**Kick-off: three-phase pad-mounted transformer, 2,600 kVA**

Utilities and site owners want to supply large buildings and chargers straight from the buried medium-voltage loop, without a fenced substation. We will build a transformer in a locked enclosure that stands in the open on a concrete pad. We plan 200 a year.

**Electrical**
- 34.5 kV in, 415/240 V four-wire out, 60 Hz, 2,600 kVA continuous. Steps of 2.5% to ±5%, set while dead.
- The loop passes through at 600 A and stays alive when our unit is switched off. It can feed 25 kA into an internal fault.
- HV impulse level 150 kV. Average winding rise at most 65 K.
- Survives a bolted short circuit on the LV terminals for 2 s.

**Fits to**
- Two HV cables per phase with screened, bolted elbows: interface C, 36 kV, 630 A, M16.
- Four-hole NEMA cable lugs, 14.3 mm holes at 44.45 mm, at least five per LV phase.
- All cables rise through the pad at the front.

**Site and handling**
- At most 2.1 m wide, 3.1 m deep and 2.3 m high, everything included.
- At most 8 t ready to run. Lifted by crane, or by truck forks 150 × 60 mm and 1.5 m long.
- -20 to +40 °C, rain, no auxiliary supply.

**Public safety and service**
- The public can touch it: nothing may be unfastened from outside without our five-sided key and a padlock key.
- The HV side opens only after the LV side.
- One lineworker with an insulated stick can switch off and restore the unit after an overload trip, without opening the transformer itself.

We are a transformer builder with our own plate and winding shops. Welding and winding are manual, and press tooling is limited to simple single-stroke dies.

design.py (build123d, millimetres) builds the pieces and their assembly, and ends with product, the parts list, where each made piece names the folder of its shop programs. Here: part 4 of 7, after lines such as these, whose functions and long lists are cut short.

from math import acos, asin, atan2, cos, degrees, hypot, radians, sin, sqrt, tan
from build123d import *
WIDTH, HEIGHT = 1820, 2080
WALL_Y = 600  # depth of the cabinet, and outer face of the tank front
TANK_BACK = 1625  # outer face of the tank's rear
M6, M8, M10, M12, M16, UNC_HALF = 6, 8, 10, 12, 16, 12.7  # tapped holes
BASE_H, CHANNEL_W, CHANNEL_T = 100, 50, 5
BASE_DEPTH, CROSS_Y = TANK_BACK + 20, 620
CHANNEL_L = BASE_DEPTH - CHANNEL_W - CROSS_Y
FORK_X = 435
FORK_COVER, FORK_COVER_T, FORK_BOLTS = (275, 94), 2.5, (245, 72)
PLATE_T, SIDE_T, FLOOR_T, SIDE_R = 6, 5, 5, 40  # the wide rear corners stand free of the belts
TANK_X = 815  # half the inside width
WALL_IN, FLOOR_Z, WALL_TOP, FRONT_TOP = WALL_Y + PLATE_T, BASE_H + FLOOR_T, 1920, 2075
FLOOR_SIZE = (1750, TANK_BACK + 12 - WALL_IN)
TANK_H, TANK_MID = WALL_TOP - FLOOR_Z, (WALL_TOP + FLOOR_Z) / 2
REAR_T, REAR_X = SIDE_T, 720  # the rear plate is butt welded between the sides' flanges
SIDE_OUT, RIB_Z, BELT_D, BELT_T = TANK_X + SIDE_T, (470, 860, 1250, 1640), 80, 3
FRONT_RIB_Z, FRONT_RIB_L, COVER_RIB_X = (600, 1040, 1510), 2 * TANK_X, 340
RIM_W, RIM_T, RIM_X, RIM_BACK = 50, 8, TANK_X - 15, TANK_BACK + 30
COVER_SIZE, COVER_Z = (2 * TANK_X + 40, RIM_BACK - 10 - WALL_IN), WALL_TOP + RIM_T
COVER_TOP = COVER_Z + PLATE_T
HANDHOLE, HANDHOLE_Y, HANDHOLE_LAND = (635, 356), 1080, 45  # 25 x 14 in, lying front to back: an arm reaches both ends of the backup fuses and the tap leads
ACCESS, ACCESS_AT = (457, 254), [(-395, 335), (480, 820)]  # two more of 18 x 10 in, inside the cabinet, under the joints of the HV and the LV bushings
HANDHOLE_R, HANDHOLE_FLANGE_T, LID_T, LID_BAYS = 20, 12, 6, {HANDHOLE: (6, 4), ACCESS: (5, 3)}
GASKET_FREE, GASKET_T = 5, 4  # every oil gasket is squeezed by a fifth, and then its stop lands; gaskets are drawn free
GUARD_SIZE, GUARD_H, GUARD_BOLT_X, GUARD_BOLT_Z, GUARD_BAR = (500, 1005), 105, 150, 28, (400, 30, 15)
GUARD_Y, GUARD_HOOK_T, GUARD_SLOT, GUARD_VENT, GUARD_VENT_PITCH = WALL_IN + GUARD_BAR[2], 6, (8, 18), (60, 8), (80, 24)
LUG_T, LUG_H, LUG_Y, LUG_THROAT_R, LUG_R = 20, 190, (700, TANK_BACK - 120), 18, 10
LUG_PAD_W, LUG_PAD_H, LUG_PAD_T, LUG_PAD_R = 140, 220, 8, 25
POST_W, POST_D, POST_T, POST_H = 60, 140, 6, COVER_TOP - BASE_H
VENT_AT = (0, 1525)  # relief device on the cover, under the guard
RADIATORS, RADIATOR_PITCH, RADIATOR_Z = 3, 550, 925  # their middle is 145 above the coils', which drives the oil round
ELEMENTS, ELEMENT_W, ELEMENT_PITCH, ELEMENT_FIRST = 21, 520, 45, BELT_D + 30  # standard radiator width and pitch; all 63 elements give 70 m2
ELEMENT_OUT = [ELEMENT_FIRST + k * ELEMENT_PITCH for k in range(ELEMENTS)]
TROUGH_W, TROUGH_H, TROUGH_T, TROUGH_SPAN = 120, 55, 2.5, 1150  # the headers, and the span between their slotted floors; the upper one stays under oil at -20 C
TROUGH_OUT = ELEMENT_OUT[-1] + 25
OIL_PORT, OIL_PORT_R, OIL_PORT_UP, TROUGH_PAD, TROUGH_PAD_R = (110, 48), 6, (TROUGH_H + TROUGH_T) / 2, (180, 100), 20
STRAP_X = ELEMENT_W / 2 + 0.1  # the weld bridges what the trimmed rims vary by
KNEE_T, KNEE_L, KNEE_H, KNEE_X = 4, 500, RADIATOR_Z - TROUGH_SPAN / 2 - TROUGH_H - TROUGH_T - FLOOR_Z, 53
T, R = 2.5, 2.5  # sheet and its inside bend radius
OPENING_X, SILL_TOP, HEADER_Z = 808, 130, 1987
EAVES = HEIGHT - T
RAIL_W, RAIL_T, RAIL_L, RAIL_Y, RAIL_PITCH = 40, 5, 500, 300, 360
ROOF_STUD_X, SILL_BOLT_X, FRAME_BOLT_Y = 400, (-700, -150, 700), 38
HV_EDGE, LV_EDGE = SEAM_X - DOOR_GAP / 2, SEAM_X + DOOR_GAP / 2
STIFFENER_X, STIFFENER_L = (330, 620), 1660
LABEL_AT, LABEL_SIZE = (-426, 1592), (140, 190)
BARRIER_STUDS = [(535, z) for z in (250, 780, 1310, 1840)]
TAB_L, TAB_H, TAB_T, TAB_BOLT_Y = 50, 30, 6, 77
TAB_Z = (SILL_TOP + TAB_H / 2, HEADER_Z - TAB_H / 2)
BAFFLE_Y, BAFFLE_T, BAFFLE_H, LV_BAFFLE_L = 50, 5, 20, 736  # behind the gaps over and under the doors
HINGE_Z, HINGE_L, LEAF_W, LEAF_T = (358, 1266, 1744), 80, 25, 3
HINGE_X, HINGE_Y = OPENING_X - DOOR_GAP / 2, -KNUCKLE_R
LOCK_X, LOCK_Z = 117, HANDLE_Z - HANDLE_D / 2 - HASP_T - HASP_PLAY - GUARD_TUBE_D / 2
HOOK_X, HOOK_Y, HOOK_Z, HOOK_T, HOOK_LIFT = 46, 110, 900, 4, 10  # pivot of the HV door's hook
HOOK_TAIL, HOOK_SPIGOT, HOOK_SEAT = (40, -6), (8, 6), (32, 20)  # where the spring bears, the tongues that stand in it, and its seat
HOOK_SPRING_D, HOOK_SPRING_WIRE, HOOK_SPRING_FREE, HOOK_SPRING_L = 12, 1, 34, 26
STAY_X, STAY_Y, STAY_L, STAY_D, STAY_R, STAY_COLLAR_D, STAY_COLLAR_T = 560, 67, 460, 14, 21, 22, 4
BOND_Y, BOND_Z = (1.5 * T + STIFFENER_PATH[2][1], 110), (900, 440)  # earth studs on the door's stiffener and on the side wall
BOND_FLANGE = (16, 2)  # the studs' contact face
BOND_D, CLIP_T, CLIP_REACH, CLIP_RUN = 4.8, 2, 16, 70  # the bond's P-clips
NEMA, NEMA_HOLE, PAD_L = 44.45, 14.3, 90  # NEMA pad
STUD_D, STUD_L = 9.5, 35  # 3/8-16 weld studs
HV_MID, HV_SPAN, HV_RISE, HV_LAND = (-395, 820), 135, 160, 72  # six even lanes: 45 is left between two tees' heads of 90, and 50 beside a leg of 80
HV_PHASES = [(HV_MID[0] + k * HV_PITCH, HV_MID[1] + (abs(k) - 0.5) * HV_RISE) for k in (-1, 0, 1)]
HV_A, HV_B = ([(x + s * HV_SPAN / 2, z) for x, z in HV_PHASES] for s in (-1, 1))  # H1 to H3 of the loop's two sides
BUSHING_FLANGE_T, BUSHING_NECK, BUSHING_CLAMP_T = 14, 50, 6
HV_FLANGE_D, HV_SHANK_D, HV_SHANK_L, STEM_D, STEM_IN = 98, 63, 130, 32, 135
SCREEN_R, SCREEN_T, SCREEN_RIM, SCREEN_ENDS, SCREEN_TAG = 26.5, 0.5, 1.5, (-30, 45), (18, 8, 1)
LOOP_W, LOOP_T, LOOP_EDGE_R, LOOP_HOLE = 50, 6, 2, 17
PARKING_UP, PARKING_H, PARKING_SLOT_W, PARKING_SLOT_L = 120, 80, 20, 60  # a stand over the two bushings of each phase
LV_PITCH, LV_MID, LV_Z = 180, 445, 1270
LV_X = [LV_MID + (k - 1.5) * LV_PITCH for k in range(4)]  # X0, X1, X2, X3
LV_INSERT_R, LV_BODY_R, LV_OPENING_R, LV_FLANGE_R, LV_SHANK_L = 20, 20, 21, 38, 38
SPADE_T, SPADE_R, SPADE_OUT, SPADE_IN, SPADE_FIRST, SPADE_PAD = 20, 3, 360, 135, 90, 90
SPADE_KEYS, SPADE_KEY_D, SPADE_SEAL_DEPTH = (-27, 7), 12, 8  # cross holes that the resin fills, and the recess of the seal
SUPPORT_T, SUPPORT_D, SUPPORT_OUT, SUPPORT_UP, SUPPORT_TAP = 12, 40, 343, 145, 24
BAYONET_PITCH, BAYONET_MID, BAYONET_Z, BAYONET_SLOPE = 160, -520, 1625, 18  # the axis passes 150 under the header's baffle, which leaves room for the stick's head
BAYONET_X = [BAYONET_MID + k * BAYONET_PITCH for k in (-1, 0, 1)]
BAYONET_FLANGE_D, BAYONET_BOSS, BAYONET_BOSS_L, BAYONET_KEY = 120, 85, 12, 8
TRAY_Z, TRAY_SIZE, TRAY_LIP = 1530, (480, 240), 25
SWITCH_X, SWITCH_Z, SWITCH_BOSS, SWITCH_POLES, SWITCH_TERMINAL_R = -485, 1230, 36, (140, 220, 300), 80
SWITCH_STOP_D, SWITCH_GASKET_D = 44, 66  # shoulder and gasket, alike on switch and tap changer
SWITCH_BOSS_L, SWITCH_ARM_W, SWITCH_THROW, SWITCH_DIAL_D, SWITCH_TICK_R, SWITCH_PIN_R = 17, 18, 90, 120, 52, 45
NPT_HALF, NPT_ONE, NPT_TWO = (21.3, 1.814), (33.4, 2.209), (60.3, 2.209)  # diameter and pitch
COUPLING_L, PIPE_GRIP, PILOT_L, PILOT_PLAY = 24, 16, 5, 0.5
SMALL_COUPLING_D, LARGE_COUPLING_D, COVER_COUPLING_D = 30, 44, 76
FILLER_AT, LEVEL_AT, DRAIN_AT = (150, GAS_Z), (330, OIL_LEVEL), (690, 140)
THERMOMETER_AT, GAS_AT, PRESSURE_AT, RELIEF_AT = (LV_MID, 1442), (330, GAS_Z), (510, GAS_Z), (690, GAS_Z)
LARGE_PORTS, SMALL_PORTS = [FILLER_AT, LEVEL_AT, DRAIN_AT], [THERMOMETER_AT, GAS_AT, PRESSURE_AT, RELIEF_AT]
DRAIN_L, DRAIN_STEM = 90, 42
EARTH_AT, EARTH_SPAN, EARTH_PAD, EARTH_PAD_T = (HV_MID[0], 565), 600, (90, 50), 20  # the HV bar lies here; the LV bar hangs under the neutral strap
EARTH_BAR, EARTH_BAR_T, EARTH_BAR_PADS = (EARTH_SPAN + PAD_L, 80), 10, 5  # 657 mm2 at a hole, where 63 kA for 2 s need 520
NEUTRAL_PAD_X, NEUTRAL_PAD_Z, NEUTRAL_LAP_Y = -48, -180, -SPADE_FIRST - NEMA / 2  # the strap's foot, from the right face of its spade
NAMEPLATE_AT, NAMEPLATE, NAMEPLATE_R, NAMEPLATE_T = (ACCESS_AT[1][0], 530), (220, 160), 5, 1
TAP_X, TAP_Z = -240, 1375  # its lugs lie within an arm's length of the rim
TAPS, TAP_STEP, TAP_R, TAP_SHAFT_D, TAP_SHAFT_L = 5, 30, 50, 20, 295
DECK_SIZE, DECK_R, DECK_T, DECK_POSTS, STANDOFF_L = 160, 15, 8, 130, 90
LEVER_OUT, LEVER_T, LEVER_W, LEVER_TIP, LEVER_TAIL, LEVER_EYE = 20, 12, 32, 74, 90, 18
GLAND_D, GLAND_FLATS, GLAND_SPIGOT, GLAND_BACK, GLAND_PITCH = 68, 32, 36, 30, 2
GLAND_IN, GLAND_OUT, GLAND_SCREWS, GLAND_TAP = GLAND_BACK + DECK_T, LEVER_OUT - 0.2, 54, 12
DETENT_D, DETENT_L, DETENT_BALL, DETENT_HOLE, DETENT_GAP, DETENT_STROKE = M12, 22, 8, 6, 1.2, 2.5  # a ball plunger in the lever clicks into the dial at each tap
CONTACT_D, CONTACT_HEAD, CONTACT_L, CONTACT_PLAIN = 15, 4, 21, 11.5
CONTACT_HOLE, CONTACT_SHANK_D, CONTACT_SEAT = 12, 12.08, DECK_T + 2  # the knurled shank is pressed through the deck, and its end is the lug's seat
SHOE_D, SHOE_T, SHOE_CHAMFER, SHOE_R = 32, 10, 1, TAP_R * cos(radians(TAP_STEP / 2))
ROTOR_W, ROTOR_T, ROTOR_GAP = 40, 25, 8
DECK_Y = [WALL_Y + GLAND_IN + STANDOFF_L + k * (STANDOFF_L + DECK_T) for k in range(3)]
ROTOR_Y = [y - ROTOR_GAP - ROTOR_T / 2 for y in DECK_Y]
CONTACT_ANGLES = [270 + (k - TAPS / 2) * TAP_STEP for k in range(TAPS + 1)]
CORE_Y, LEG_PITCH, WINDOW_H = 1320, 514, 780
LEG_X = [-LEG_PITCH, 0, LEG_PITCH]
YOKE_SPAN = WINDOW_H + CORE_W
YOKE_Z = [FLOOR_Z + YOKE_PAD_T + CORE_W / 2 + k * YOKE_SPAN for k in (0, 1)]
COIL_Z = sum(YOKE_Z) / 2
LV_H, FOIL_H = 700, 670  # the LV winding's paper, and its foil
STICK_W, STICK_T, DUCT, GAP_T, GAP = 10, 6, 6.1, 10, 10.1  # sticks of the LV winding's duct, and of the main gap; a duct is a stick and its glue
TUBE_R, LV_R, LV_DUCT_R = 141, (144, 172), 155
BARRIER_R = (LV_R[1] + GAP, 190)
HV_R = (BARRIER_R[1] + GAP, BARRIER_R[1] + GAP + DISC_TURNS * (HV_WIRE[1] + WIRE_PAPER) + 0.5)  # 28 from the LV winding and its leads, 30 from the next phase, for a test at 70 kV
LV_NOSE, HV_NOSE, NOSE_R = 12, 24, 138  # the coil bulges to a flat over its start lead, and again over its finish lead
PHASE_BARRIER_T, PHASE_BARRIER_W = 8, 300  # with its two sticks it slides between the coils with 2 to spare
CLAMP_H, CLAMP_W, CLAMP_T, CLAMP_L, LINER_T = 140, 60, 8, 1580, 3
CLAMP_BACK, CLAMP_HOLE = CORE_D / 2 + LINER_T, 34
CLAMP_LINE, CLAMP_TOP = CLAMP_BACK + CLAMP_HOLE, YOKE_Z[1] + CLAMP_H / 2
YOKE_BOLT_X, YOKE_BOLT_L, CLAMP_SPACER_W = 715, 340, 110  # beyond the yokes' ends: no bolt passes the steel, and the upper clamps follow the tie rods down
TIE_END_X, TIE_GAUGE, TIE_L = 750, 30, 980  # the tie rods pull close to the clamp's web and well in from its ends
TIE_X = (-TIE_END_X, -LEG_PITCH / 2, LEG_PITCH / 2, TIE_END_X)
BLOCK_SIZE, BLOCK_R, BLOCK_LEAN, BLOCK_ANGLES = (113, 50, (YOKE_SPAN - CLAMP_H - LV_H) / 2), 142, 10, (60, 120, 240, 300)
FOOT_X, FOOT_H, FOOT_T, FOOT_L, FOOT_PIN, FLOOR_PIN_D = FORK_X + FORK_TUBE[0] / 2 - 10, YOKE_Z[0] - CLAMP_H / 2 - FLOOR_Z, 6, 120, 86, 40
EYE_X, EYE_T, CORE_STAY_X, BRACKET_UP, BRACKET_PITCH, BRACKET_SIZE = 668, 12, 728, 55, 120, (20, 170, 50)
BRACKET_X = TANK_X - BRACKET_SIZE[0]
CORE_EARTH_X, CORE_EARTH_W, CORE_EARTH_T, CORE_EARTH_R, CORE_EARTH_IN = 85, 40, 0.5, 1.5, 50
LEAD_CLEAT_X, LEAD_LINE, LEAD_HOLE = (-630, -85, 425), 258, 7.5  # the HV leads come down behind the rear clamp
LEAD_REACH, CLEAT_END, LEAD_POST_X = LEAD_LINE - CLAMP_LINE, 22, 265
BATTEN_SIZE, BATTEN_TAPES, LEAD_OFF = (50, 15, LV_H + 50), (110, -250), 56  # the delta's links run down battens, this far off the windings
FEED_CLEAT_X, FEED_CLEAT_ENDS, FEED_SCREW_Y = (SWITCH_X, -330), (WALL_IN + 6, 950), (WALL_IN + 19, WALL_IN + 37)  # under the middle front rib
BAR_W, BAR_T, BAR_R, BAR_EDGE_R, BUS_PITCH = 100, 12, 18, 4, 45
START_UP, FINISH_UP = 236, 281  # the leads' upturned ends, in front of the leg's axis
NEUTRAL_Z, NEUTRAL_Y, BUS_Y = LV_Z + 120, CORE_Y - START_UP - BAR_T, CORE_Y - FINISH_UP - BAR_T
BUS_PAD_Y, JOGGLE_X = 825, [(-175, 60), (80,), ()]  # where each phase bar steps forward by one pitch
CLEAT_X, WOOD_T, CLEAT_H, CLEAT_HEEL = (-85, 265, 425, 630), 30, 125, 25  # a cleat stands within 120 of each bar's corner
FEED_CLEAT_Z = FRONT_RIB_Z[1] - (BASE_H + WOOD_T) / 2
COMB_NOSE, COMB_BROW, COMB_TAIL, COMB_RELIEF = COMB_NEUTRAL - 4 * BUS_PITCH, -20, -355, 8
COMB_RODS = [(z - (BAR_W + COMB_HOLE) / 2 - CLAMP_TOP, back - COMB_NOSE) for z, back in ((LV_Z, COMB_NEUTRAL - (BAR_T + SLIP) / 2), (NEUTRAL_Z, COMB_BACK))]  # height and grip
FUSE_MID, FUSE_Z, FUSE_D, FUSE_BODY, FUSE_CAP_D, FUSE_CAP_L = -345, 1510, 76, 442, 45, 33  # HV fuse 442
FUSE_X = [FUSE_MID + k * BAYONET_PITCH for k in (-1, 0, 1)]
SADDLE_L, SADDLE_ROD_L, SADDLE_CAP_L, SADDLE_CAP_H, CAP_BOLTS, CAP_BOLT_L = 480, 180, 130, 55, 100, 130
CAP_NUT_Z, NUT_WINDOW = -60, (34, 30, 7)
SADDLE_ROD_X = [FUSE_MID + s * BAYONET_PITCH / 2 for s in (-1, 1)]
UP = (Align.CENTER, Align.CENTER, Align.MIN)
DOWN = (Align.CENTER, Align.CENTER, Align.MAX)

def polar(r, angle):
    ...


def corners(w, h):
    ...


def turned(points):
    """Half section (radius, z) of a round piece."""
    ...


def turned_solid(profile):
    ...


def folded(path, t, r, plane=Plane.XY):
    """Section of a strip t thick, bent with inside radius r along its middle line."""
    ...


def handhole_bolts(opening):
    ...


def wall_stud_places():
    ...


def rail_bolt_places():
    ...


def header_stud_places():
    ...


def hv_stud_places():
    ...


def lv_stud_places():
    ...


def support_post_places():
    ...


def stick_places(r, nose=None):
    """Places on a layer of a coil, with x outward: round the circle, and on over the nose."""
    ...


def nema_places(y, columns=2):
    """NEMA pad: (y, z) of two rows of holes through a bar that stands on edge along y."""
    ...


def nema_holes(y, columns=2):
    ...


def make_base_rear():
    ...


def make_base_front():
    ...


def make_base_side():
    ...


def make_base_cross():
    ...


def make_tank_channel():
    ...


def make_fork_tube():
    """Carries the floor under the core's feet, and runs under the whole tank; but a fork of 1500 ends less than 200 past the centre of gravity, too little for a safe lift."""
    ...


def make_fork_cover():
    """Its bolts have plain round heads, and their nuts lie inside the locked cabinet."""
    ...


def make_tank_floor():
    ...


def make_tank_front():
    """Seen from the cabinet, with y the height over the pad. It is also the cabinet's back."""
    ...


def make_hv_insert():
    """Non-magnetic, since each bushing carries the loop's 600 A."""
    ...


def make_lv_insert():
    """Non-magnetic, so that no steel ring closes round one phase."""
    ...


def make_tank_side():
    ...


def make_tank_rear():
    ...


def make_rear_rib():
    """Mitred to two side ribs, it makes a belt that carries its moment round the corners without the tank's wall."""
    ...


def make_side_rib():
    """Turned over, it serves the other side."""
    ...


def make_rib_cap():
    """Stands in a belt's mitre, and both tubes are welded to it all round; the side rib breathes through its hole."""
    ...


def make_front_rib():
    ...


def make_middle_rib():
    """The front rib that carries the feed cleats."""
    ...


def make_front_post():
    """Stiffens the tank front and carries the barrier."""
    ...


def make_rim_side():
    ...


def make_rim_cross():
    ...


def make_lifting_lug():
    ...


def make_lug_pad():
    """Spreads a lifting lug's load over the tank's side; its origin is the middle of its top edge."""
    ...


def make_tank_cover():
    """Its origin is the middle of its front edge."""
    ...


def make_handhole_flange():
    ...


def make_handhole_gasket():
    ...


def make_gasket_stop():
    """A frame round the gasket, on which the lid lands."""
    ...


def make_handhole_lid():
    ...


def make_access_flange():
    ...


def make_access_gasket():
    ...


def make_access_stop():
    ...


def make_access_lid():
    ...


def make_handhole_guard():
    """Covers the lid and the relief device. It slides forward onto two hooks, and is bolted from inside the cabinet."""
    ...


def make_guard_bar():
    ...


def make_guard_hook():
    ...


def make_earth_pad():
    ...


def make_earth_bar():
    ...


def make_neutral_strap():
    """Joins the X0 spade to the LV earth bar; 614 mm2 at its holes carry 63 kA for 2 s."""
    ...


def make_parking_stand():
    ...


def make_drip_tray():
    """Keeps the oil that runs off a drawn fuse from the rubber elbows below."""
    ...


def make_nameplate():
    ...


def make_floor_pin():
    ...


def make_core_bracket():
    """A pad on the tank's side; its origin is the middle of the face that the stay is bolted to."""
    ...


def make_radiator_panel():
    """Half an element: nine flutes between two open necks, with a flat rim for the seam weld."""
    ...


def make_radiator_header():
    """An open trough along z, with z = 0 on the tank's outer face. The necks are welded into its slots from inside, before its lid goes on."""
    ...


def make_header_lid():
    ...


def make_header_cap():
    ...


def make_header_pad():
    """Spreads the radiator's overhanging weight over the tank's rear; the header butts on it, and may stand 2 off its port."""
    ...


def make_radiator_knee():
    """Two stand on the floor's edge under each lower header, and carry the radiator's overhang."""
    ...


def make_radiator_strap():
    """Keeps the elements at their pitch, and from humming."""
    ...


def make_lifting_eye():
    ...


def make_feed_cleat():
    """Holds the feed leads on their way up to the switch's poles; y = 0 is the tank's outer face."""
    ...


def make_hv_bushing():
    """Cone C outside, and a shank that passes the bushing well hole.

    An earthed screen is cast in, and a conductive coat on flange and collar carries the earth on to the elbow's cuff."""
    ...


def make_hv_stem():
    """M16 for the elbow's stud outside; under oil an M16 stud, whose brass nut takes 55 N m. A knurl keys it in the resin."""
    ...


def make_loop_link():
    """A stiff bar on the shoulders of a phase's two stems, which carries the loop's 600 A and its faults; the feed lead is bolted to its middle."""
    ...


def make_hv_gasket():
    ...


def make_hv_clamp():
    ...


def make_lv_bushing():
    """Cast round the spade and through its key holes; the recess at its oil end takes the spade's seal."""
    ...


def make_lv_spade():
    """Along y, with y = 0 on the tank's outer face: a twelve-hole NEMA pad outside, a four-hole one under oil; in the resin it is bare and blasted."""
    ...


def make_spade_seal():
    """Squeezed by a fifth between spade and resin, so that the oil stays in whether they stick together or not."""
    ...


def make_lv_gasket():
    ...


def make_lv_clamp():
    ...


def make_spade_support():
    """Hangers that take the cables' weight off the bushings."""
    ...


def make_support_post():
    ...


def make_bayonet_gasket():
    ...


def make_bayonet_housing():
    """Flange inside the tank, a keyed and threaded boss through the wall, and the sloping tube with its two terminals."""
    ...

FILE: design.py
def make_backup_fuse():
    with BuildPart() as p:
        Cylinder(FUSE_D / 2, FUSE_BODY)
        Cylinder(FUSE_CAP_D / 2, FUSE_BODY + 2 * FUSE_CAP_L)
        fillet(p.edges().group_by(Axis.Z)[0] + p.edges().group_by(Axis.Z)[-1], 3)
        with Locations(*[(0, 0, s * (FUSE_BODY / 2 + FUSE_CAP_L)) for s in (1, -1)]):
            Cylinder(8 / 2, 2 * 18, mode=Mode.SUBTRACT)
    return p.part


def make_switch_body():
    """Threaded boss with two flats, housing of the spring toggle, and three decks on rails, each with two terminals."""
    back = -PLATE_T - GASKET_T
    with BuildPart() as p:
        revolve(turned([(0, SWITCH_BOSS_L), (SWITCH_BOSS / 2, SWITCH_BOSS_L), (SWITCH_BOSS / 2, -PLATE_T), (SWITCH_STOP_D / 2, -PLATE_T), (SWITCH_STOP_D / 2, back),
                        (45, back), (45, back - 48), (70, back - 48), (70, back - 56), (0, back - 56)]))
        with Locations((0, 0, -PLATE_T)), GridLocations(GLAND_FLATS + 10, 0, 2, 1):
            Box(10, SWITCH_BOSS, SWITCH_BOSS_L + PLATE_T, align=UP, mode=Mode.SUBTRACT)
        with Locations((0, 0, back - 56)), PolarLocations(60, 2):
            Cylinder(7, SWITCH_POLES[-1] + back - 64, align=DOWN)
        for depth in SWITCH_POLES:
            with Locations((0, 0, 7 - depth)):
                Cylinder(70, 8, align=UP)
                with PolarLocations(SWITCH_TERMINAL_R - 17, 2, 90):
                    Box(34, 18, 14, align=DOWN)
        Hole(16.2 / 2)
    return p.part


def make_switch_rotor():
    with BuildPart() as p:
        with Locations((0, 0, 18)):
            Cylinder(16 / 2, SWITCH_POLES[-1] + 30, align=DOWN)
            Box(11, 11, 11, align=UP)
        for depth in SWITCH_POLES:
            with BuildSketch(Plane.XY.offset(-depth - 3)):
                with PolarLocations(25, 2, 90):
                    Rectangle(50, 16)
                Circle(SWITCH_TERMINAL_R - 34, mode=Mode.INTERSECT)
                Circle(16)
            extrude(amount=9.8)
        with Locations((0, 0, 29)):
            Hole(6 / 2, 16)
    return p.part


def make_switch_handle():
    with BuildPart() as p:
        Cylinder(16, 15, align=UP)
        with BuildSketch(Plane.XY.offset(7)):
            with Locations((0, 35)):
                Rectangle(SWITCH_ARM_W, 70)
            Polygon((-SWITCH_ARM_W / 2, 0), (-1, -SWITCH_PIN_R), (1, -SWITCH_PIN_R), (SWITCH_ARM_W / 2, 0), align=None)  # pointer
            with Locations((0, 75)):
                Circle(22)
                Circle(14, mode=Mode.SUBTRACT)
        extrude(amount=8)
        Box(11.1, 11.1, 11, align=UP, mode=Mode.SUBTRACT)
        Hole(6.6 / 2)
    return p.part


def make_hv_screen():
    """Gauze with rolled rims; its tag lies bare under the bushing's clamp."""
    with BuildPart() as p:
        with BuildSketch(Plane.XZ):
            with Locations((SCREEN_R, sum(SCREEN_ENDS) / 2)):
                Rectangle(SCREEN_T, SCREEN_ENDS[1] - SCREEN_ENDS[0])  # the resin runs through its meshes; it is drawn as sheet
            with Locations(*[(SCREEN_R, z) for z in SCREEN_ENDS]):
                Circle(SCREEN_RIM)
        revolve()
        with Locations((0, SCREEN_R, GASKET_T + BUSHING_FLANGE_T)):
            Box(*SCREEN_TAG, rotation=(0, 0, 90), align=(Align.MIN, Align.CENTER, Align.MAX))
    return p.part


def make_detent_body():
    with BuildPart() as p:
        Cylinder(DETENT_D / 2, DETENT_L, align=UP)
        Cylinder(DETENT_BALL / 2 + 0.05, DETENT_BALL, align=UP, mode=Mode.SUBTRACT)
        with Locations((0, 0, DETENT_L)):
            Box(DETENT_D, 2, 4, mode=Mode.SUBTRACT)
    return p.part


def make_detent_ball():
    with BuildPart() as p:
        Sphere(DETENT_BALL / 2)
    return p.part


def make_flexible_link():
    span = BUS_PAD_Y - WALL_Y - SPADE_PAD
    mid = span / 2
    with BuildPart() as p:
        extrude(folded([(0, -PAD_L / 2), (0, mid - 22), (14, mid), (0, mid + 22), (0, span + PAD_L / 2)], BAR_T, 6), BAR_W / 2, both=True)
        for y in (0, span):
            extrude(nema_holes(y), BAR_T, both=True, mode=Mode.SUBTRACT)
    return p.part


def dial_gauge(thread, hexagon, dial, stem):
    """z = 0 is the coupling's mouth; stem is the half section of what reaches into the tank."""
    with BuildPart() as p:
        revolve(turned([*stem, (thread / 2, -PIPE_GRIP), (thread / 2, 30), (dial / 2 - 4, 30), (dial / 2 - 4, 52), (dial / 2, 52), (dial / 2, 60),
                        (dial / 2 - 5, 60), (dial / 2 - 5, 57), (0, 57)]))
        with BuildSketch(Plane.XY.offset(3)):
            RegularPolygon(hexagon / 2, 6, major_radius=False)
        extrude(amount=14)
        with BuildSketch(Plane.XY.offset(57)):  # needle
            Polygon((-3, -8), (3, -8), (0, dial / 2 - 18), align=None)
        extrude(amount=1)
        with Locations((0, 0, 57)), PolarLocations(dial / 2 - 12, 9, -30, 270):  # ticks
            Box(8, 1, 0.6, mode=Mode.SUBTRACT)
    return p.part


def make_level_gauge():
    return dial_gauge(NPT_ONE[0], 41, 100, [(0, -190), (14, -190), (14, -130), (2, -130), (2, -50), (12, -50), (12, -PIPE_GRIP)])


def make_thermometer():
    return dial_gauge(NPT_HALF[0], 27, 110, [(0, -140), (6, -140), (6, -PIPE_GRIP)])


def make_pressure_gauge():
    return dial_gauge(NPT_HALF[0], 27, 90, [(0, -PIPE_GRIP)])


def make_relief_valve():
    with BuildPart() as p:
        revolve(turned([(0, -PIPE_GRIP), (NPT_HALF[0] / 2, -PIPE_GRIP), (NPT_HALF[0] / 2, 17), (13, 17), (13, 50), (3, 50), (3, 60), (0, 60)]))
        with BuildSketch(Plane.XY.offset(3)):
            RegularPolygon(27 / 2, 6, major_radius=False)
        extrude(amount=14)
        with Locations((0, 0, 73)):
            Torus(15, 1.5, rotation=(0, 90, 0))
    return p.part


def make_gas_valve():
    """For charging and sampling the nitrogen over the oil; its cap is on."""
    with BuildPart() as p:
        revolve(turned_solid([(NPT_HALF[0] / 2, -PIPE_GRIP), (NPT_HALF[0] / 2, 17), (4, 20), (4, 30), (5.5, 30), (5.5, 40), (4, 42)]))
        with BuildSketch(Plane.XY.offset(3)):
            RegularPolygon(24 / 2, 6, major_radius=False)
        extrude(amount=12)
    return p.part


def make_relief_device():
    with BuildPart() as p:
        revolve(turned([(0, -PIPE_GRIP), (NPT_TWO[0] / 2, -PIPE_GRIP), (NPT_TWO[0] / 2, 24), (70, 24), (70, 52), (58, 64), (5, 64), (5, 72), (0, 72)]))
        with BuildSketch(Plane.XY.offset(3)):
            RegularPolygon(70 / 2, 6, major_radius=False)
        extrude(amount=16)
    return p.part


def make_drain_valve():
    r = NPT_ONE[0] / 2
    with BuildPart() as p:
        revolve(turned([(0, -PIPE_GRIP), (r, -PIPE_GRIP), (r, 17), (27, 22), (27, 62), (20, 68), (20, DRAIN_L), (0, DRAIN_L)]))
        with BuildSketch(Plane.XY.offset(3), Plane.XY.offset(DRAIN_L - 14)):
            RegularPolygon(41 / 2, 6, major_radius=False)
        extrude(amount=14)
        with Locations((0, 0, DRAIN_STEM)):
            Cylinder(12, 40, rotation=(-90, 0, 0), align=UP)
        with Locations((0, 0, 68)):  # sampler
            Cylinder(6, 45, rotation=(0, 90, 0), align=UP)
        Hole(25 / 2)
        with Locations((0, 0, DRAIN_L)):
            Hole(r, PIPE_GRIP + 2)
        with Locations((0, 0, DRAIN_STEM)):
            Sphere(21.1, mode=Mode.SUBTRACT)
            Cylinder(6.1, 40, rotation=(-90, 0, 0), align=UP, mode=Mode.SUBTRACT)
    return p.part


def make_drain_lever():
    """Ball, stem and lever along z; shut, the bore and the lever lie across the pipe."""
    with BuildPart() as p:
        Sphere(21)
        Cylinder(6, 48, align=UP)
        Cylinder(25 / 2, 50, rotation=(0, 90, 0), mode=Mode.SUBTRACT)
        with BuildSketch(Plane.XY.offset(40.2)):
            with Locations((-45, 0)):
                SlotCenterToCenter(90, 20)
        extrude(amount=4)
    return p.part


def make_pipe_plug():
    with BuildPart() as p:
        with Locations((0, 0, 4)):
            Cylinder(NPT_ONE[0] / 2, PIPE_GRIP + 4, align=DOWN)
            Box(21, 21, 16, align=UP)
    return p.part


def make_coupling(bore, d):
    """A forged tank flange: its pilot locates it in the plate's hole, and its rim takes the weld, away from the thread."""
    with BuildPart() as p:
        with Locations((0, 0, -PILOT_L)):
            Cylinder(d / 2, PILOT_L + COUPLING_L, align=UP)
        Cylinder(d / 2 + 10, 4, align=UP)
        Hole(bore / 2)
    return p.part


def make_bond_clip():
    with BuildPart() as p:
        with BuildSketch(Plane.XZ):
            with Locations((-10, 0)):
                Rectangle(CLIP_REACH + 10, CLIP_T, align=Align.MIN)
            with Locations((CLIP_REACH, CLIP_T + BOND_D / 2)):
                Circle(CLIP_T + BOND_D / 2)
                Circle(BOND_D / 2, mode=Mode.SUBTRACT)
        extrude(amount=9, both=True)
        Hole(8.4 / 2)
    return p.part


def make_standoff():
    with BuildPart() as p:
        with BuildSketch():
            RegularPolygon(17 / 2, 6, major_radius=False)
        extrude(amount=STANDOFF_L)
        Cylinder(8 / 2, STANDOFF_L + 20, align=UP)
        Cylinder(8 / 2, 22, align=UP, mode=Mode.SUBTRACT)
    return p.part


def make_label():
    with BuildPart() as p:
        with BuildSketch():
            RectangleRounded(*LABEL_SIZE, 5)
        extrude(amount=0.3)
    return p.part


# ================================================================ standard parts
HEX = {6: (10, 4, 5.2), 8: (13, 5.3, 6.8), 9.5: (14.3, 6, 8.3), 10: (16, 6.4, 8.4), 12: (18, 7.5, 10.8), 12.7: (19, 8, 11), 16: (24, 10, 14.8), 36: (50, 0, 10), 85: (105, 0, 10)}  # flats, head, nut
FLANGE_NUT = {6: (14.2, 6), 8: (17.9, 8), 9.5: (19, 8.8), 10: (21.8, 10)}  # flange and height
WELD_NUT = {8: (14, 6.5)}  # DIN 928: side and height


def make_bolt(d, length):
    with BuildPart() as p:
        with BuildSketch():
            RegularPolygon(HEX[d][0] / 2, 6, major_radius=False)
        extrude(amount=HEX[d][1])
        Cylinder(d / 2, length, align=DOWN)
    return p.part


def make_flange_bolt(d, length):
    """DIN 6921."""
    flange, high = FLANGE_NUT[d]
    with BuildPart() as p:
        with BuildSketch():
            RegularPolygon(HEX[d][0] / 2, 6, major_radius=False)
        extrude(amount=high)
        Cylinder(flange / 2, 1.5, align=UP)
        Cylinder(d / 2, length, align=DOWN)
    return p.part


def make_cup_square_bolt():
    """DIN 603 M6 x 20."""
    with BuildPart() as p:
        with BuildSketch(Plane.XZ):
            with BuildLine():
                Polyline((0, 3.5), (0, -20), (3, -20), (3, 0), (8, 0), (8, 0.7))
                TangentArc((0, 3.5), (8, 0.7), tangent=(1, 0))
            make_face()
        revolve()
        Box(6.2, 6.2, 4, align=DOWN)
    return p.part


def make_nut(d, collar=0):
    with BuildPart() as p:
        with BuildSketch():
            RegularPolygon(HEX[d][0] / 2, 6, major_radius=False)
        extrude(amount=HEX[d][2])
        if collar:
            Cylinder(0.45 * HEX[d][0], HEX[d][2] + collar, align=UP)
        Hole(d / 2)
    return p.part


def make_flange_nut(d):
    flange, high = FLANGE_NUT[d]
    with BuildPart() as p:
        with BuildSketch():
            RegularPolygon(HEX[d][0] / 2, 6, major_radius=False)
        extrude(amount=high)
        Cylinder(flange / 2, 1.5, align=UP)
        Hole(d / 2)
    return p.part


def make_weld_nut(d):
    side, high = WELD_NUT[d]
    with BuildPart() as p:
        Box(side, side, high, align=UP)
        Hole(d / 2)
    return p.part


def make_ring(bore, outside, length):
    with BuildPart() as p:
        Cylinder(outside / 2, length, align=UP)
        Hole(bore / 2)
    return p.part


def make_pin(d, length):
    with BuildPart() as p:
        Cylinder(d / 2, length, align=UP)
    return p.part


def make_weld_stud(d, length, flange=None):
    """A short-cycle stud, ISO 13918 PS; an earthing or collar stud has a wider flange, whose face stays bare."""
    across, high = flange or (d + 1, 1.2)
    with BuildPart() as p:
        Cylinder(d / 2, length, align=UP)
        Cylinder(across / 2, high, align=UP)
    return p.part


def make_threaded_rod(d, length):
    with BuildPart() as p:
        Cylinder(d / 2, length, align=DOWN)
    return p.part


def make_e_clip(groove, outside, t):
    with BuildPart() as p:
        Cylinder(outside / 2, t, align=UP)
        Hole(groove / 2)
        with Locations((outside / 2, 0)):
            Box(outside, 0.85 * groove, 4 * t, mode=Mode.SUBTRACT)
    return p.part


def make_split_pin(shaft):
    with BuildPart() as p:
        Cylinder(2.9 / 2, shaft + 1.6)
        with BuildSketch(Plane.XZ):
            with Locations((0, shaft / 2 + 2.9)):
                Circle(2.9)
                Circle(1.5, mode=Mode.SUBTRACT)
            with Locations((0, -shaft / 2)):
                Polygon((1.4, -0.2), (-1.4, -0.2), (-6, -4), (-5, -5), (0, -1), (5, -5), (6, -4), align=None)  # the legs, spread
        extrude(amount=1, both=True)
    return p.part


def make_o_ring(bore, cord):
    with BuildPart() as p:
        Torus((bore + cord) / 2, cord / 2)
    return p.part


# ================================================================ placing: where a piece's own z points
def front(x, z, y=WALL_Y):
    return Pos(x, y, z) * Rot(90, 0, 0)


def rear(x, z, y):
    return Pos(x, y, z) * Rot(-90, 0, 0)


def right(x, y, z):
    return Pos(x, y, z) * Rot(0, 90, 0)


def under(x, y, z):
    return Pos(x, y, z) * Rot(180, 0, 0)


def out(distance):
    return Pos(0, 0, distance)


if __name__ == "__main__":
    QUARTER, HALF, OVER, FLIP, UPRIGHT = Rot(0, 0, 90), Rot(0, 0, 180), Rot(0, 180, 0), Rot(180, 0, 0), Rot(90, 0, 0)
    SIDES = (1, -1)  # right, then left
    turn_over, turn_round = {1: Location(), -1: OVER}, {1: Location(), -1: HALF}

    def at(piece, places, shift=0):
        return [place * out(shift) * piece for place in places]

    def behind(places, grip):
        return [place * under(0, 0, -grip) for place in places]

    def both_ends(rods):
        return [*[place for place, _ in rods], *[place * under(0, 0, -grip) for place, grip in rods]]

    # ---- places on base and tank
    channel_y = CROSS_Y + CHANNEL_L / 2
    channels = [Pos(CHANNEL_W / 2, channel_y, BASE_H / 2) * QUARTER,
                *[Pos(s * COVER_RIB_X, channel_y, COVER_Z - CHANNEL_W) * QUARTER * UPRIGHT for s in SIDES]]
    side_ribs = [Pos(s * SIDE_OUT, WALL_IN, z) * turn_over[-s] * QUARTER for s in SIDES for z in RIB_Z]
    mitres = [Pos(s * (SIDE_OUT + BELT_D / 2), TANK_BACK + BELT_D / 2, z) * Rot(0, 0, s * 45) * UPRIGHT for s in SIDES for z in RIB_Z]

    radiators = [Pos((k - (RADIATORS - 1) / 2) * RADIATOR_PITCH, TANK_BACK, RADIATOR_Z) for k in range(RADIATORS)]
    troughs = [radiator * rear(0, e * TROUGH_SPAN / 2, 0) * turn_round[-e] for radiator in radiators for e in (-1, 1)]
    panels = [radiator * side(0, 0, y) for radiator in radiators for y in ELEMENT_OUT for side in (front, rear)]
    fork_covers = [front(s * FORK_X, BASE_H / 2, 0) for s in SIDES]
    fork_bolts = [cover * Pos(*c) for cover in fork_covers for c in corners(*FORK_BOLTS)]
    handhole, guard = Pos(0, HANDHOLE_Y, COVER_TOP) * QUARTER, Pos(0, GUARD_Y, COVER_TOP)
    accesses = [front(*place) for place in ACCESS_AT]
    lid_bolts = [place * Pos(x, y, HANDHOLE_FLANGE_T + GASKET_T + LID_T) for place, opening in zip((handhole, *accesses), (HANDHOLE, ACCESS, ACCESS)) for x, y in handhole_bolts(opening)]
    guard_bolts = [front(s * GUARD_BOLT_X, COVER_TOP + GUARD_BOLT_Z) for s in SIDES]
    strap = Pos(LV_X[0] + SPADE_T / 2, WALL_Y, LV_Z)
    strap_bolts = [strap * right(EARTH_BAR_T, y, z) for y, z in nema_places(NEUTRAL_LAP_Y)]
    earth_bars = [front(*EARTH_AT), strap * front(NEUTRAL_PAD_X, NEUTRAL_PAD_Z - EARTH_SPAN / 2, 0) * QUARTER]
    earth_pads = [bar * Pos(e * EARTH_SPAN / 2, 0) for bar in earth_bars for e in (-1, 1)]
    earth_bolts = [pad * Pos(s * NEMA / 2, 0, EARTH_PAD_T + EARTH_BAR_T) for pad in earth_pads[:-1] for s in SIDES]
    foot_bolts = [earth_pads[-1] * Pos(s * NEMA / 2, 0, EARTH_PAD_T + 2 * EARTH_BAR_T) for s in SIDES]
    vent, drain = Pos(*VENT_AT, COVER_TOP), front(*DRAIN_AT) * out(COUPLING_L)
    hv = [front(x, z) for x, z in HV_A + HV_B]
    lv = [front(x, LV_Z) for x in LV_X]
    bayonets = [front(x, BAYONET_Z) for x in BAYONET_X]
    bushing_studs = [front(x, z) for x, z in hv_stud_places() + lv_stud_places()]
    loop_y = WALL_Y + STEM_IN + LOOP_T
    stem_ends = [rear(x, z, loop_y) for x, z in HV_A + HV_B]
    loops = [rear(x, z, loop_y) for x, z in HV_PHASES]
    support_posts = [front(x, z) for x, z in support_post_places()]
    laps = [(right(x + SPADE_T / 2 + BAR_T, y + dy, LV_Z + dz), BAR_T + t) for x in LV_X
            for y, t in ((WALL_Y + SPADE_PAD, SPADE_T), (BUS_PAD_Y, BAR_T)) for dy, dz in corners(NEMA, NEMA)]
    lap_nuts = [place * under(0, 0, -grip) for place, grip in laps]
    switch, tap = front(SWITCH_X, SWITCH_Z), front(TAP_X, TAP_Z)
    decks = [front(TAP_X, TAP_Z, y) for y in DECK_Y]
    contacts = [deck * Pos(*polar(TAP_R, a)) for deck in decks for a in CONTACT_ANGLES]
    shoes = [deck * Pos(0, -SHOE_R, CONTACT_HEAD) for deck in decks]
    rotor_bolts = [right(TAP_X + ROTOR_W / 2, y, TAP_Z) for y in ROTOR_Y]
    lug_seats = behind(contacts, CONTACT_SEAT)
    deck_posts = [rear(TAP_X + x, TAP_Z + z, WALL_Y + GLAND_IN) for x, z in corners(DECK_POSTS, DECK_POSTS)]
    gland_screws = [tap * under(*polar(GLAND_SCREWS / 2, a), -GLAND_IN) for a in range(45, 360, 90)]
    tap_lock = tap * Pos(0, TAP_R, LEVER_OUT + LEVER_T)

    # ---- places on the active part
    core = Pos(0, CORE_Y, 0)
    faces = [core, core * HALF]  # front, then rear
    coils = [Pos(x, CORE_Y, COIL_Z) for x in LEG_X]
    outer_coils = [coils[0] * HALF, coils[2]]  # with x outboard
    phase_barriers = [coil * HALF * Pos(HV_R[1] + GAP_T + PHASE_BARRIER_T / 2, 0) for coil in outer_coils]
    duct_places = stick_places(LV_DUCT_R)
    gap_places = [stick_places(r, HV_NOSE) for r in (LV_R[1], BARRIER_R[1])]  # inside and outside the barrier
    duct_sticks = [coil * place * Pos(STICK_T / 2, 0) for coil in coils for place in duct_places]
    gap_sticks = [*[coil * place * Pos(GAP_T / 2, 0) for coil in coils for layer in gap_places for place in layer],
                  *[barrier * Pos(s * (PHASE_BARRIER_T + GAP_T) / 2, 0) for barrier in phase_barriers for s in (-1, 1)]]
    blocks = [coil * Rot(0, 0, a) * end * Pos(BLOCK_R, 0, LV_H / 2) for end in (FLIP, Location()) for coil in coils for a in BLOCK_ANGLES]
    blocks += [coil * end * Pos(BLOCK_R, 0, LV_H / 2) for end in (FLIP, Location()) for coil in outer_coils]
    battens = [coil * Rot(0, 0, BLOCK_ANGLES[1]) * Pos(BLOCK_R + BLOCK_SIZE[0] + BATTEN_SIZE[0] / 2, (BATTEN_SIZE[1] - BLOCK_SIZE[1]) / 2) for coil in coils]
    yoke_bolts = [(s * YOKE_BOLT_X, z) for z in YOKE_Z for s in SIDES]
    yoke_nuts = [face * front(x, z, -CLAMP_BACK - CLAMP_T) for face in faces for x, z in yoke_bolts]
    windows = [face * Pos(LEG_PITCH / 2, 0, COIL_Z) * end * out(-WINDOW_H / 2) for end in (Location(), FLIP) for face in faces]
    wedge_blocks = [core * Pos(x, 0, COIL_Z + WINDOW_H / 2 - LINER_T) for x in TIE_X[1:3]]
    core_earth = core * Pos(CORE_EARTH_X, CLAMP_LINE, CLAMP_TOP)
    ties = [face * Pos(x, -CLAMP_BACK - TIE_GAUGE, COIL_Z) for face in faces for x in TIE_X]
    tie_nuts = [tie * end * out((YOKE_SPAN - CLAMP_H) / 2 + CLAMP_T) for end in (OVER, Location()) for tie in ties]
    core_stays = [face * Pos(CORE_STAY_X, 0, CLAMP_TOP) for face in faces]
    stay_bolts = [face * Pos(s * CORE_STAY_X, -CLAMP_LINE, CLAMP_TOP) for face in faces for s in SIDES]
    bracket_bolts = [face * right(BRACKET_X, s * BRACKET_PITCH / 2, CLAMP_TOP + BRACKET_UP) * OVER for face in faces for s in SIDES]
    cleats = [core * Pos(x, -CLAMP_LINE, CLAMP_TOP) for x in CLEAT_X]
    lead_cleats = [core * Pos(x, CLAMP_LINE, CLAMP_TOP) for x in LEAD_CLEAT_X]
    lead_post = core * Pos(LEAD_POST_X, CLAMP_LINE, CLAMP_TOP)
    lead_bolts = [*lead_cleats, lead_post]
    comb_ties = [(cleat * front(0, z, COMB_NOSE), grip) for z, grip in COMB_RODS for cleat in cleats]
    comb_rods = [place for place, _ in comb_ties]
    lead_ties = [(front(x, LV_Z, y - BAR_T / 2), CORE_Y - START_UP - y + BAR_T) for x, y in zip(LEG_X, (BUS_Y, BUS_Y - BUS_PITCH, BUS_Y))]
    lead_spacers = [*[front(x, LV_Z, CORE_Y - START_UP - BAR_T / 2) for x in LEG_X], front(0, LV_Z, BUS_Y - BAR_T / 2)]
    saddles = [Pos(FUSE_MID, CORE_Y - s * CLAMP_LINE, FUSE_Z) for s in SIDES]
    fuse_caps = [saddle * Pos(x - FUSE_MID, 0) for saddle in saddles for x in FUSE_X]
    cap_bolts = [cap * Pos(s * CAP_BOLTS / 2, 0, SADDLE_CAP_H) for cap in fuse_caps for s in SIDES]
    cap_nuts = [bolt * under(0, 0, CAP_NUT_Z - SADDLE_CAP_H) for bolt in cap_bolts]
    saddle_rods = [Pos(x, CORE_Y - s * CLAMP_LINE, CLAMP_TOP) for s in SIDES for x in SADDLE_ROD_X]
    fuses = [front(x, FUSE_Z, CORE_Y) for x in FUSE_X]
    fuse_end = FUSE_BODY / 2 + FUSE_CAP_L
    fuse_bolts = [fuse * end * out(fuse_end) for end in (Location(), OVER) for fuse in fuses]

    # ---- places in the cabinet
    wall_studs = [front(x, z) for x, z in wall_stud_places()]
    rail_bolts = [Pos(x, y, BASE_H + RAIL_T) for x, y in rail_bolt_places()]
    sill_bolts = [Pos(x, FRAME_BOLT_Y, BASE_H + T) for x in SILL_BOLT_X]
    barrier_studs, tab_bolts = [right(HV_EDGE, y, z) * OVER for y, z in BARRIER_STUDS], [right(HV_EDGE, TAB_BOLT_Y, z) for z in TAB_Z]
    roof_studs = [(under(x, y, EAVES), grip) for places, grip in ((rail_bolt_places(), RAIL_T), (header_stud_places(), T)) for x, y in places]
    baffles = [Pos(0, BAFFLE_Y + BAFFLE_T / 2, z) for z in (SILL_TOP + BAFFLE_H / 2, HEADER_Z - BAFFLE_H / 2)]
    hinges = [Pos(s * HINGE_X, HINGE_Y, z) for s in SIDES for z in HINGE_Z]
    leaves = [Pos(s * HINGE_X, HINGE_Y, z) * turn_over[s] for s in SIDES for z in HINGE_Z]
    lock, hook = front(LOCK_X, LOCK_Z, 0), right(HV_EDGE, HOOK_Y, HOOK_Z)
    hook_seat = Pos(HOOK_X, HOOK_Y + HOOK_TAIL[0], HOOK_Z + HOOK_TAIL[1] - HOOK_SPRING_L)
    bond_studs = [*[rear(s * STIFFENER_X[1], BOND_Z[0], BOND_Y[0]) for s in SIDES],
                  *[Plane((s * (WIDTH / 2 - T), BOND_Y[1], BOND_Z[1]), (0, -s, 0), (-s, 0, 0)).location for s in SIDES]]  # the wire leaves along y
    bond_clips = [stud * Pos(-CLIP_REACH / 2, CLIP_RUN, BOND_FLANGE[1]) for stud in bond_studs]
    bond_lugs = [stud * Pos(CLIP_REACH / 2, 0, BOND_FLANGE[1]) for stud in bond_studs]
    stays = [Pos(s * STAY_X, STAY_Y, SILL_TOP) * turn_round[s] for s in SIDES]

    assembly = Compound(children=[
        Pos(0, 0, BASE_H / 2) * make_base_front(),  # Base front-1
        Pos(0, BASE_DEPTH, BASE_H / 2) * HALF * make_base_rear(),  # Base rear-1
        *at(make_base_side(), [Pos(s * WIDTH / 2, BASE_DEPTH / 2, BASE_H / 2) * turn_over[s] * QUARTER for s in SIDES]),  # Base side
        Pos(0, CROSS_Y, BASE_H / 2) * HALF * make_base_cross(),  # Base cross-1
        *at(make_tank_channel(), channels),  # Tank channel
        *at(make_fork_tube(), [rear(s * FORK_X, BASE_H / 2, CROSS_Y) for s in SIDES]),  # Fork tube
        *at(make_fork_cover(), fork_covers),  # Fork cover
        *at(make_cup_square_bolt(), fork_bolts, FORK_COVER_T),  # Fork cover bolt
        *at(make_flange_nut(6), behind(fork_bolts, CHANNEL_T)),  # Fork cover nut

        Pos(0, WALL_IN + FLOOR_SIZE[1] / 2, BASE_H) * make_tank_floor(),  # Tank floor-1
        front(0, 0) * make_tank_front(),  # Tank front-1
        front(*HV_MID) * make_hv_insert(),  # HV insert-1
        front(LV_MID, LV_Z) * make_lv_insert(),  # LV insert-1
        *at(make_tank_side(), [Pos(s * TANK_X, 0, TANK_MID) * turn_over[s] for s in SIDES]),  # Tank side
        front(0, TANK_MID, TANK_BACK) * make_tank_rear(),  # Tank rear-1
        *at(make_rear_rib(), [Pos(0, TANK_BACK, z) for z in RIB_Z]),  # Rear rib
        *at(make_side_rib(), side_ribs),  # Side rib
        *at(make_rib_cap(), mitres, -SIDE_T / 2),  # Rib cap
        *at(make_header_pad(), [trough * Pos(0, OIL_PORT_UP) for trough in troughs]),  # Header pad
        *at(make_radiator_header(), troughs),  # Radiator header
        *at(make_header_lid(), [trough * rear(0, (REAR_T + TROUGH_OUT) / 2, TROUGH_H) for trough in troughs]),  # Header lid
        *at(make_header_cap(), [trough * Pos(0, OIL_PORT_UP) for trough in troughs], TROUGH_OUT),  # Header cap
        *at(make_radiator_panel(), panels),  # Radiator panel
        *at(make_radiator_strap(), [radiator * Pos(s * STRAP_X, sum(ELEMENT_OUT) / ELEMENTS) * Rot(0, 90 * s, 0) for radiator in radiators for s in SIDES]),  # Radiator strap
        *at(make_radiator_knee(), [radiator * Pos(s * KNEE_X, 0, FLOOR_Z - RADIATOR_Z) * QUARTER * UPRIGHT for radiator in radiators for s in SIDES]),  # Radiator knee
        *at(make_front_rib(), [Pos(0, WALL_IN + CHANNEL_W, z) * HALF for z in FRONT_RIB_Z[::2]]),  # Front rib
        Pos(0, WALL_IN + CHANNEL_W, FRONT_RIB_Z[1]) * HALF * make_middle_rib(),  # Middle rib-1
        Pos(HV_EDGE + POST_W / 2, WALL_Y - POST_D / 2, BASE_H) * make_front_post(),  # Front post-1
        *at(make_rim_side(), [Pos(s * (RIM_X + RIM_W / 2), (WALL_IN + RIM_BACK) / 2, WALL_TOP + RIM_T / 2) for s in SIDES]),  # Rim side
        *at(make_rim_cross(), [front(0, COVER_Z - RIM_W / 2, WALL_IN + RIM_T / 2), Pos(0, RIM_BACK - RIM_W / 2, WALL_TOP + RIM_T / 2)]),  # Rim cross
        *at(make_lug_pad(), [Pos(s * (SIDE_OUT + LUG_PAD_T / 2), y, WALL_TOP) for s in SIDES for y in LUG_Y]),  # Lug pad
        *at(make_lifting_lug(), [Pos(s * (SIDE_OUT + LUG_PAD_T), y, WALL_TOP - LUG_H) * turn_round[s] * UPRIGHT for s in SIDES for y in LUG_Y]),  # Lifting lug
        *at(make_floor_pin(), [face * Pos(s * FOOT_X, -CLAMP_BACK - FOOT_PIN, FLOOR_Z) for face in faces for s in SIDES]),  # Floor pin
        *at(make_core_bracket(), [face * Pos(BRACKET_X, 0, CLAMP_TOP + BRACKET_UP) for face in faces]),  # Core bracket
        *at(make_earth_pad(), earth_pads),  # Earth pad
        *at(make_earth_bar(), earth_bars, EARTH_PAD_T),  # Earth bar
        *at(make_ring(13, 29, 3), earth_bolts + foot_bolts),  # Earth washer
        *at(make_bolt(UNC_HALF, 31.75), earth_bolts, 3),  # Earth bolt
        *at(make_bolt(UNC_HALF, 38.1), foot_bolts, 3),  # Strap foot bolt
        *at(make_parking_stand(), [front(x, z + PARKING_UP) for x, z in HV_PHASES]),  # Parking stand
        Pos(BAYONET_MID, WALL_Y - TRAY_SIZE[1] / 2, TRAY_Z) * OVER * make_drip_tray(),  # Drip tray-1
        front(*NAMEPLATE_AT) * make_nameplate(),  # Nameplate-1

        Pos(0, WALL_IN, COVER_Z) * make_tank_cover(),  # Tank cover-1
        *at(make_lifting_eye(), [Pos(s * COVER_RIB_X, y, COVER_TOP) * QUARTER * UPRIGHT for s in SIDES for y in LUG_Y]),  # Cover eye
        handhole * make_handhole_flange(),  # Handhole flange-1
        handhole * out(HANDHOLE_FLANGE_T) * make_handhole_gasket(),  # Handhole gasket-1
        handhole * out(HANDHOLE_FLANGE_T) * make_gasket_stop(),  # Gasket stop-1
        handhole * out(HANDHOLE_FLANGE_T + GASKET_T) * make_handhole_lid(),  # Handhole lid-1
        *at(make_access_flange(), accesses),  # Access flange
        *at(make_access_gasket(), accesses, HANDHOLE_FLANGE_T),  # Access gasket
        *at(make_access_stop(), accesses, HANDHOLE_FLANGE_T),  # Access stop
        *at(make_access_lid(), accesses, HANDHOLE_FLANGE_T + GASKET_T),  # Access lid
        *at(make_flange_bolt(10, 20), lid_bolts),  # Lid bolt
        guard * Pos(0, GUARD_SIZE[1] / 2, GUARD_H) * make_handhole_guard(),  # Handhole guard-1
        guard * front(0, GUARD_BOLT_Z, 0) * make_guard_bar(),  # Guard bar-1
        *at(make_guard_hook(), [guard * Pos(s * GUARD_BOLT_X, GUARD_SIZE[1]) * QUARTER * UPRIGHT for s in SIDES]),  # Guard hook
        *at(make_bolt(10, 25), guard_bolts),  # Guard bolt

        *at(make_coupling(NPT_ONE[0], LARGE_COUPLING_D), [front(*port) for port in LARGE_PORTS]),  # Large coupling
        *at(make_coupling(NPT_HALF[0], SMALL_COUPLING_D), [front(*port) for port in SMALL_PORTS]),  # Small coupling
        vent * make_coupling(NPT_TWO[0], COVER_COUPLING_D),  # Cover coupling-1
        vent * out(COUPLING_L) * make_relief_device(),  # Relief device-1
        front(*LEVEL_AT) * out(COUPLING_L) * make_level_gauge(),  # Level gauge-1
        front(*THERMOMETER_AT) * out(COUPLING_L) * make_thermometer(),  # Thermometer-1
        front(*PRESSURE_AT) * out(COUPLING_L) * make_pressure_gauge(),  # Pressure gauge-1
        front(*RELIEF_AT) * out(COUPLING_L) * make_relief_valve(),  # Relief valve-1
        front(*GAS_AT) * out(COUPLING_L) * make_gas_valve(),  # Gas valve-1
        drain * make_drain_valve(),  # Drain valve-1
        drain * out(DRAIN_STEM) * Rot(-90, 0, 0) * make_drain_lever(),  # Drain lever-1
        *at(make_pipe_plug(), [front(*FILLER_AT) * out(COUPLING_L), drain * out(DRAIN_L)]),  # Pipe plug

        *at(make_weld_stud(STUD_D, STUD_L), bushing_studs),  # Bushing stud
        *at(make_flange_nut(STUD_D), bushing_studs, GASKET_T + BUSHING_FLANGE_T + BUSHING_CLAMP_T),  # Bushing nut
        *at(make_hv_bushing(), hv),  # HV bushing
        *at(make_hv_stem(), hv),  # HV stem
        *at(make_hv_screen(), hv),  # HV screen
        *at(make_hv_gasket(), hv),  # HV gasket
        *at(make_hv_clamp(), hv, GASKET_T + BUSHING_FLANGE_T),  # HV clamp
        *at(make_loop_link(), loops, -LOOP_T),  # Loop link
        *at(make_ring(17, 35, 3), stem_ends),  # Stem washer
        *at(make_nut(16), stem_ends, 3),  # Stem nut
        *at(make_bolt(8, 20), behind(loops, LOOP_T)),  # Feed bolt
        *at(make_ring(8.4, 18, 2), loops),  # Feed washer
        *at(make_nut(8), loops, 2),  # Feed nut
        *at(make_feed_cleat(), [Pos(x, WALL_Y, FEED_CLEAT_Z) for x in FEED_CLEAT_X]),  # Feed cleat
        *at(make_flange_bolt(6, 40), [under(x, y, FEED_CLEAT_Z - WOOD_T / 2) for x in FEED_CLEAT_X for y in FEED_SCREW_Y]),  # Feed cleat screw
        *at(make_lv_bushing(), lv),  # LV bushing
        *at(make_lv_spade(), [Pos(x, WALL_Y, LV_Z) for x in LV_X]),  # LV spade
        *at(make_spade_seal(), lv, SPADE_SEAL_DEPTH - LV_SHANK_L - GASKET_FREE),  # Spade seal
        *at(make_lv_gasket(), lv),  # LV gasket
        *at(make_lv_clamp(), lv, GASKET_T + BUSHING_FLANGE_T),  # LV clamp
        *at(make_support_post(), support_posts),  # Support post
        front(LV_MID, LV_Z) * out(SUPPORT_OUT) * make_spade_support(),  # Spade support-1
        *at(make_ring(13, 24, 2.5), support_posts, SUPPORT_OUT + SUPPORT_T),  # Support washer
        *at(make_bolt(12, 30), support_posts, SUPPORT_OUT + SUPPORT_T + 2.5),  # Support bolt
        *at(make_flexible_link(), [Pos(x + (SPADE_T + BAR_T) / 2, WALL_Y + SPADE_PAD, LV_Z) for x in LV_X]),  # Flexible link
        *at(make_ring(13, 37, 3), [place for place, _ in laps] + strap_bolts),  # Head washer
        *at(make_bolt(12, 55), [place for place, grip in laps if grip > 2 * BAR_T], 3),  # Link bolt
        *at(make_bolt(12, 45), [place for place, grip in laps if grip == 2 * BAR_T], 3),  # Bar bolt
        *at(make_ring(13, 29, 3), lap_nuts),  # Link washer
        *at(make_nut(12), lap_nuts, 3),  # Link nut
        strap * make_neutral_strap(),  # Neutral strap-1
        *at(make_bolt(12, 50), strap_bolts, 3),  # Neutral bolt
        *at(make_ring(13, 29, 3), behind(strap_bolts, EARTH_BAR_T + SPADE_T)),  # Strap washer
        *at(make_nut(12), behind(strap_bolts, EARTH_BAR_T + SPADE_T), 3),  # Strap nut
        *at(make_bayonet_gasket(), bayonets, -PLATE_T - GASKET_T),  # Bayonet gasket
        *at(make_nut(BAYONET_BOSS), bayonets),  # Bayonet nut
        *at(make_bayonet_housing(), bayonets),  # Bayonet housing
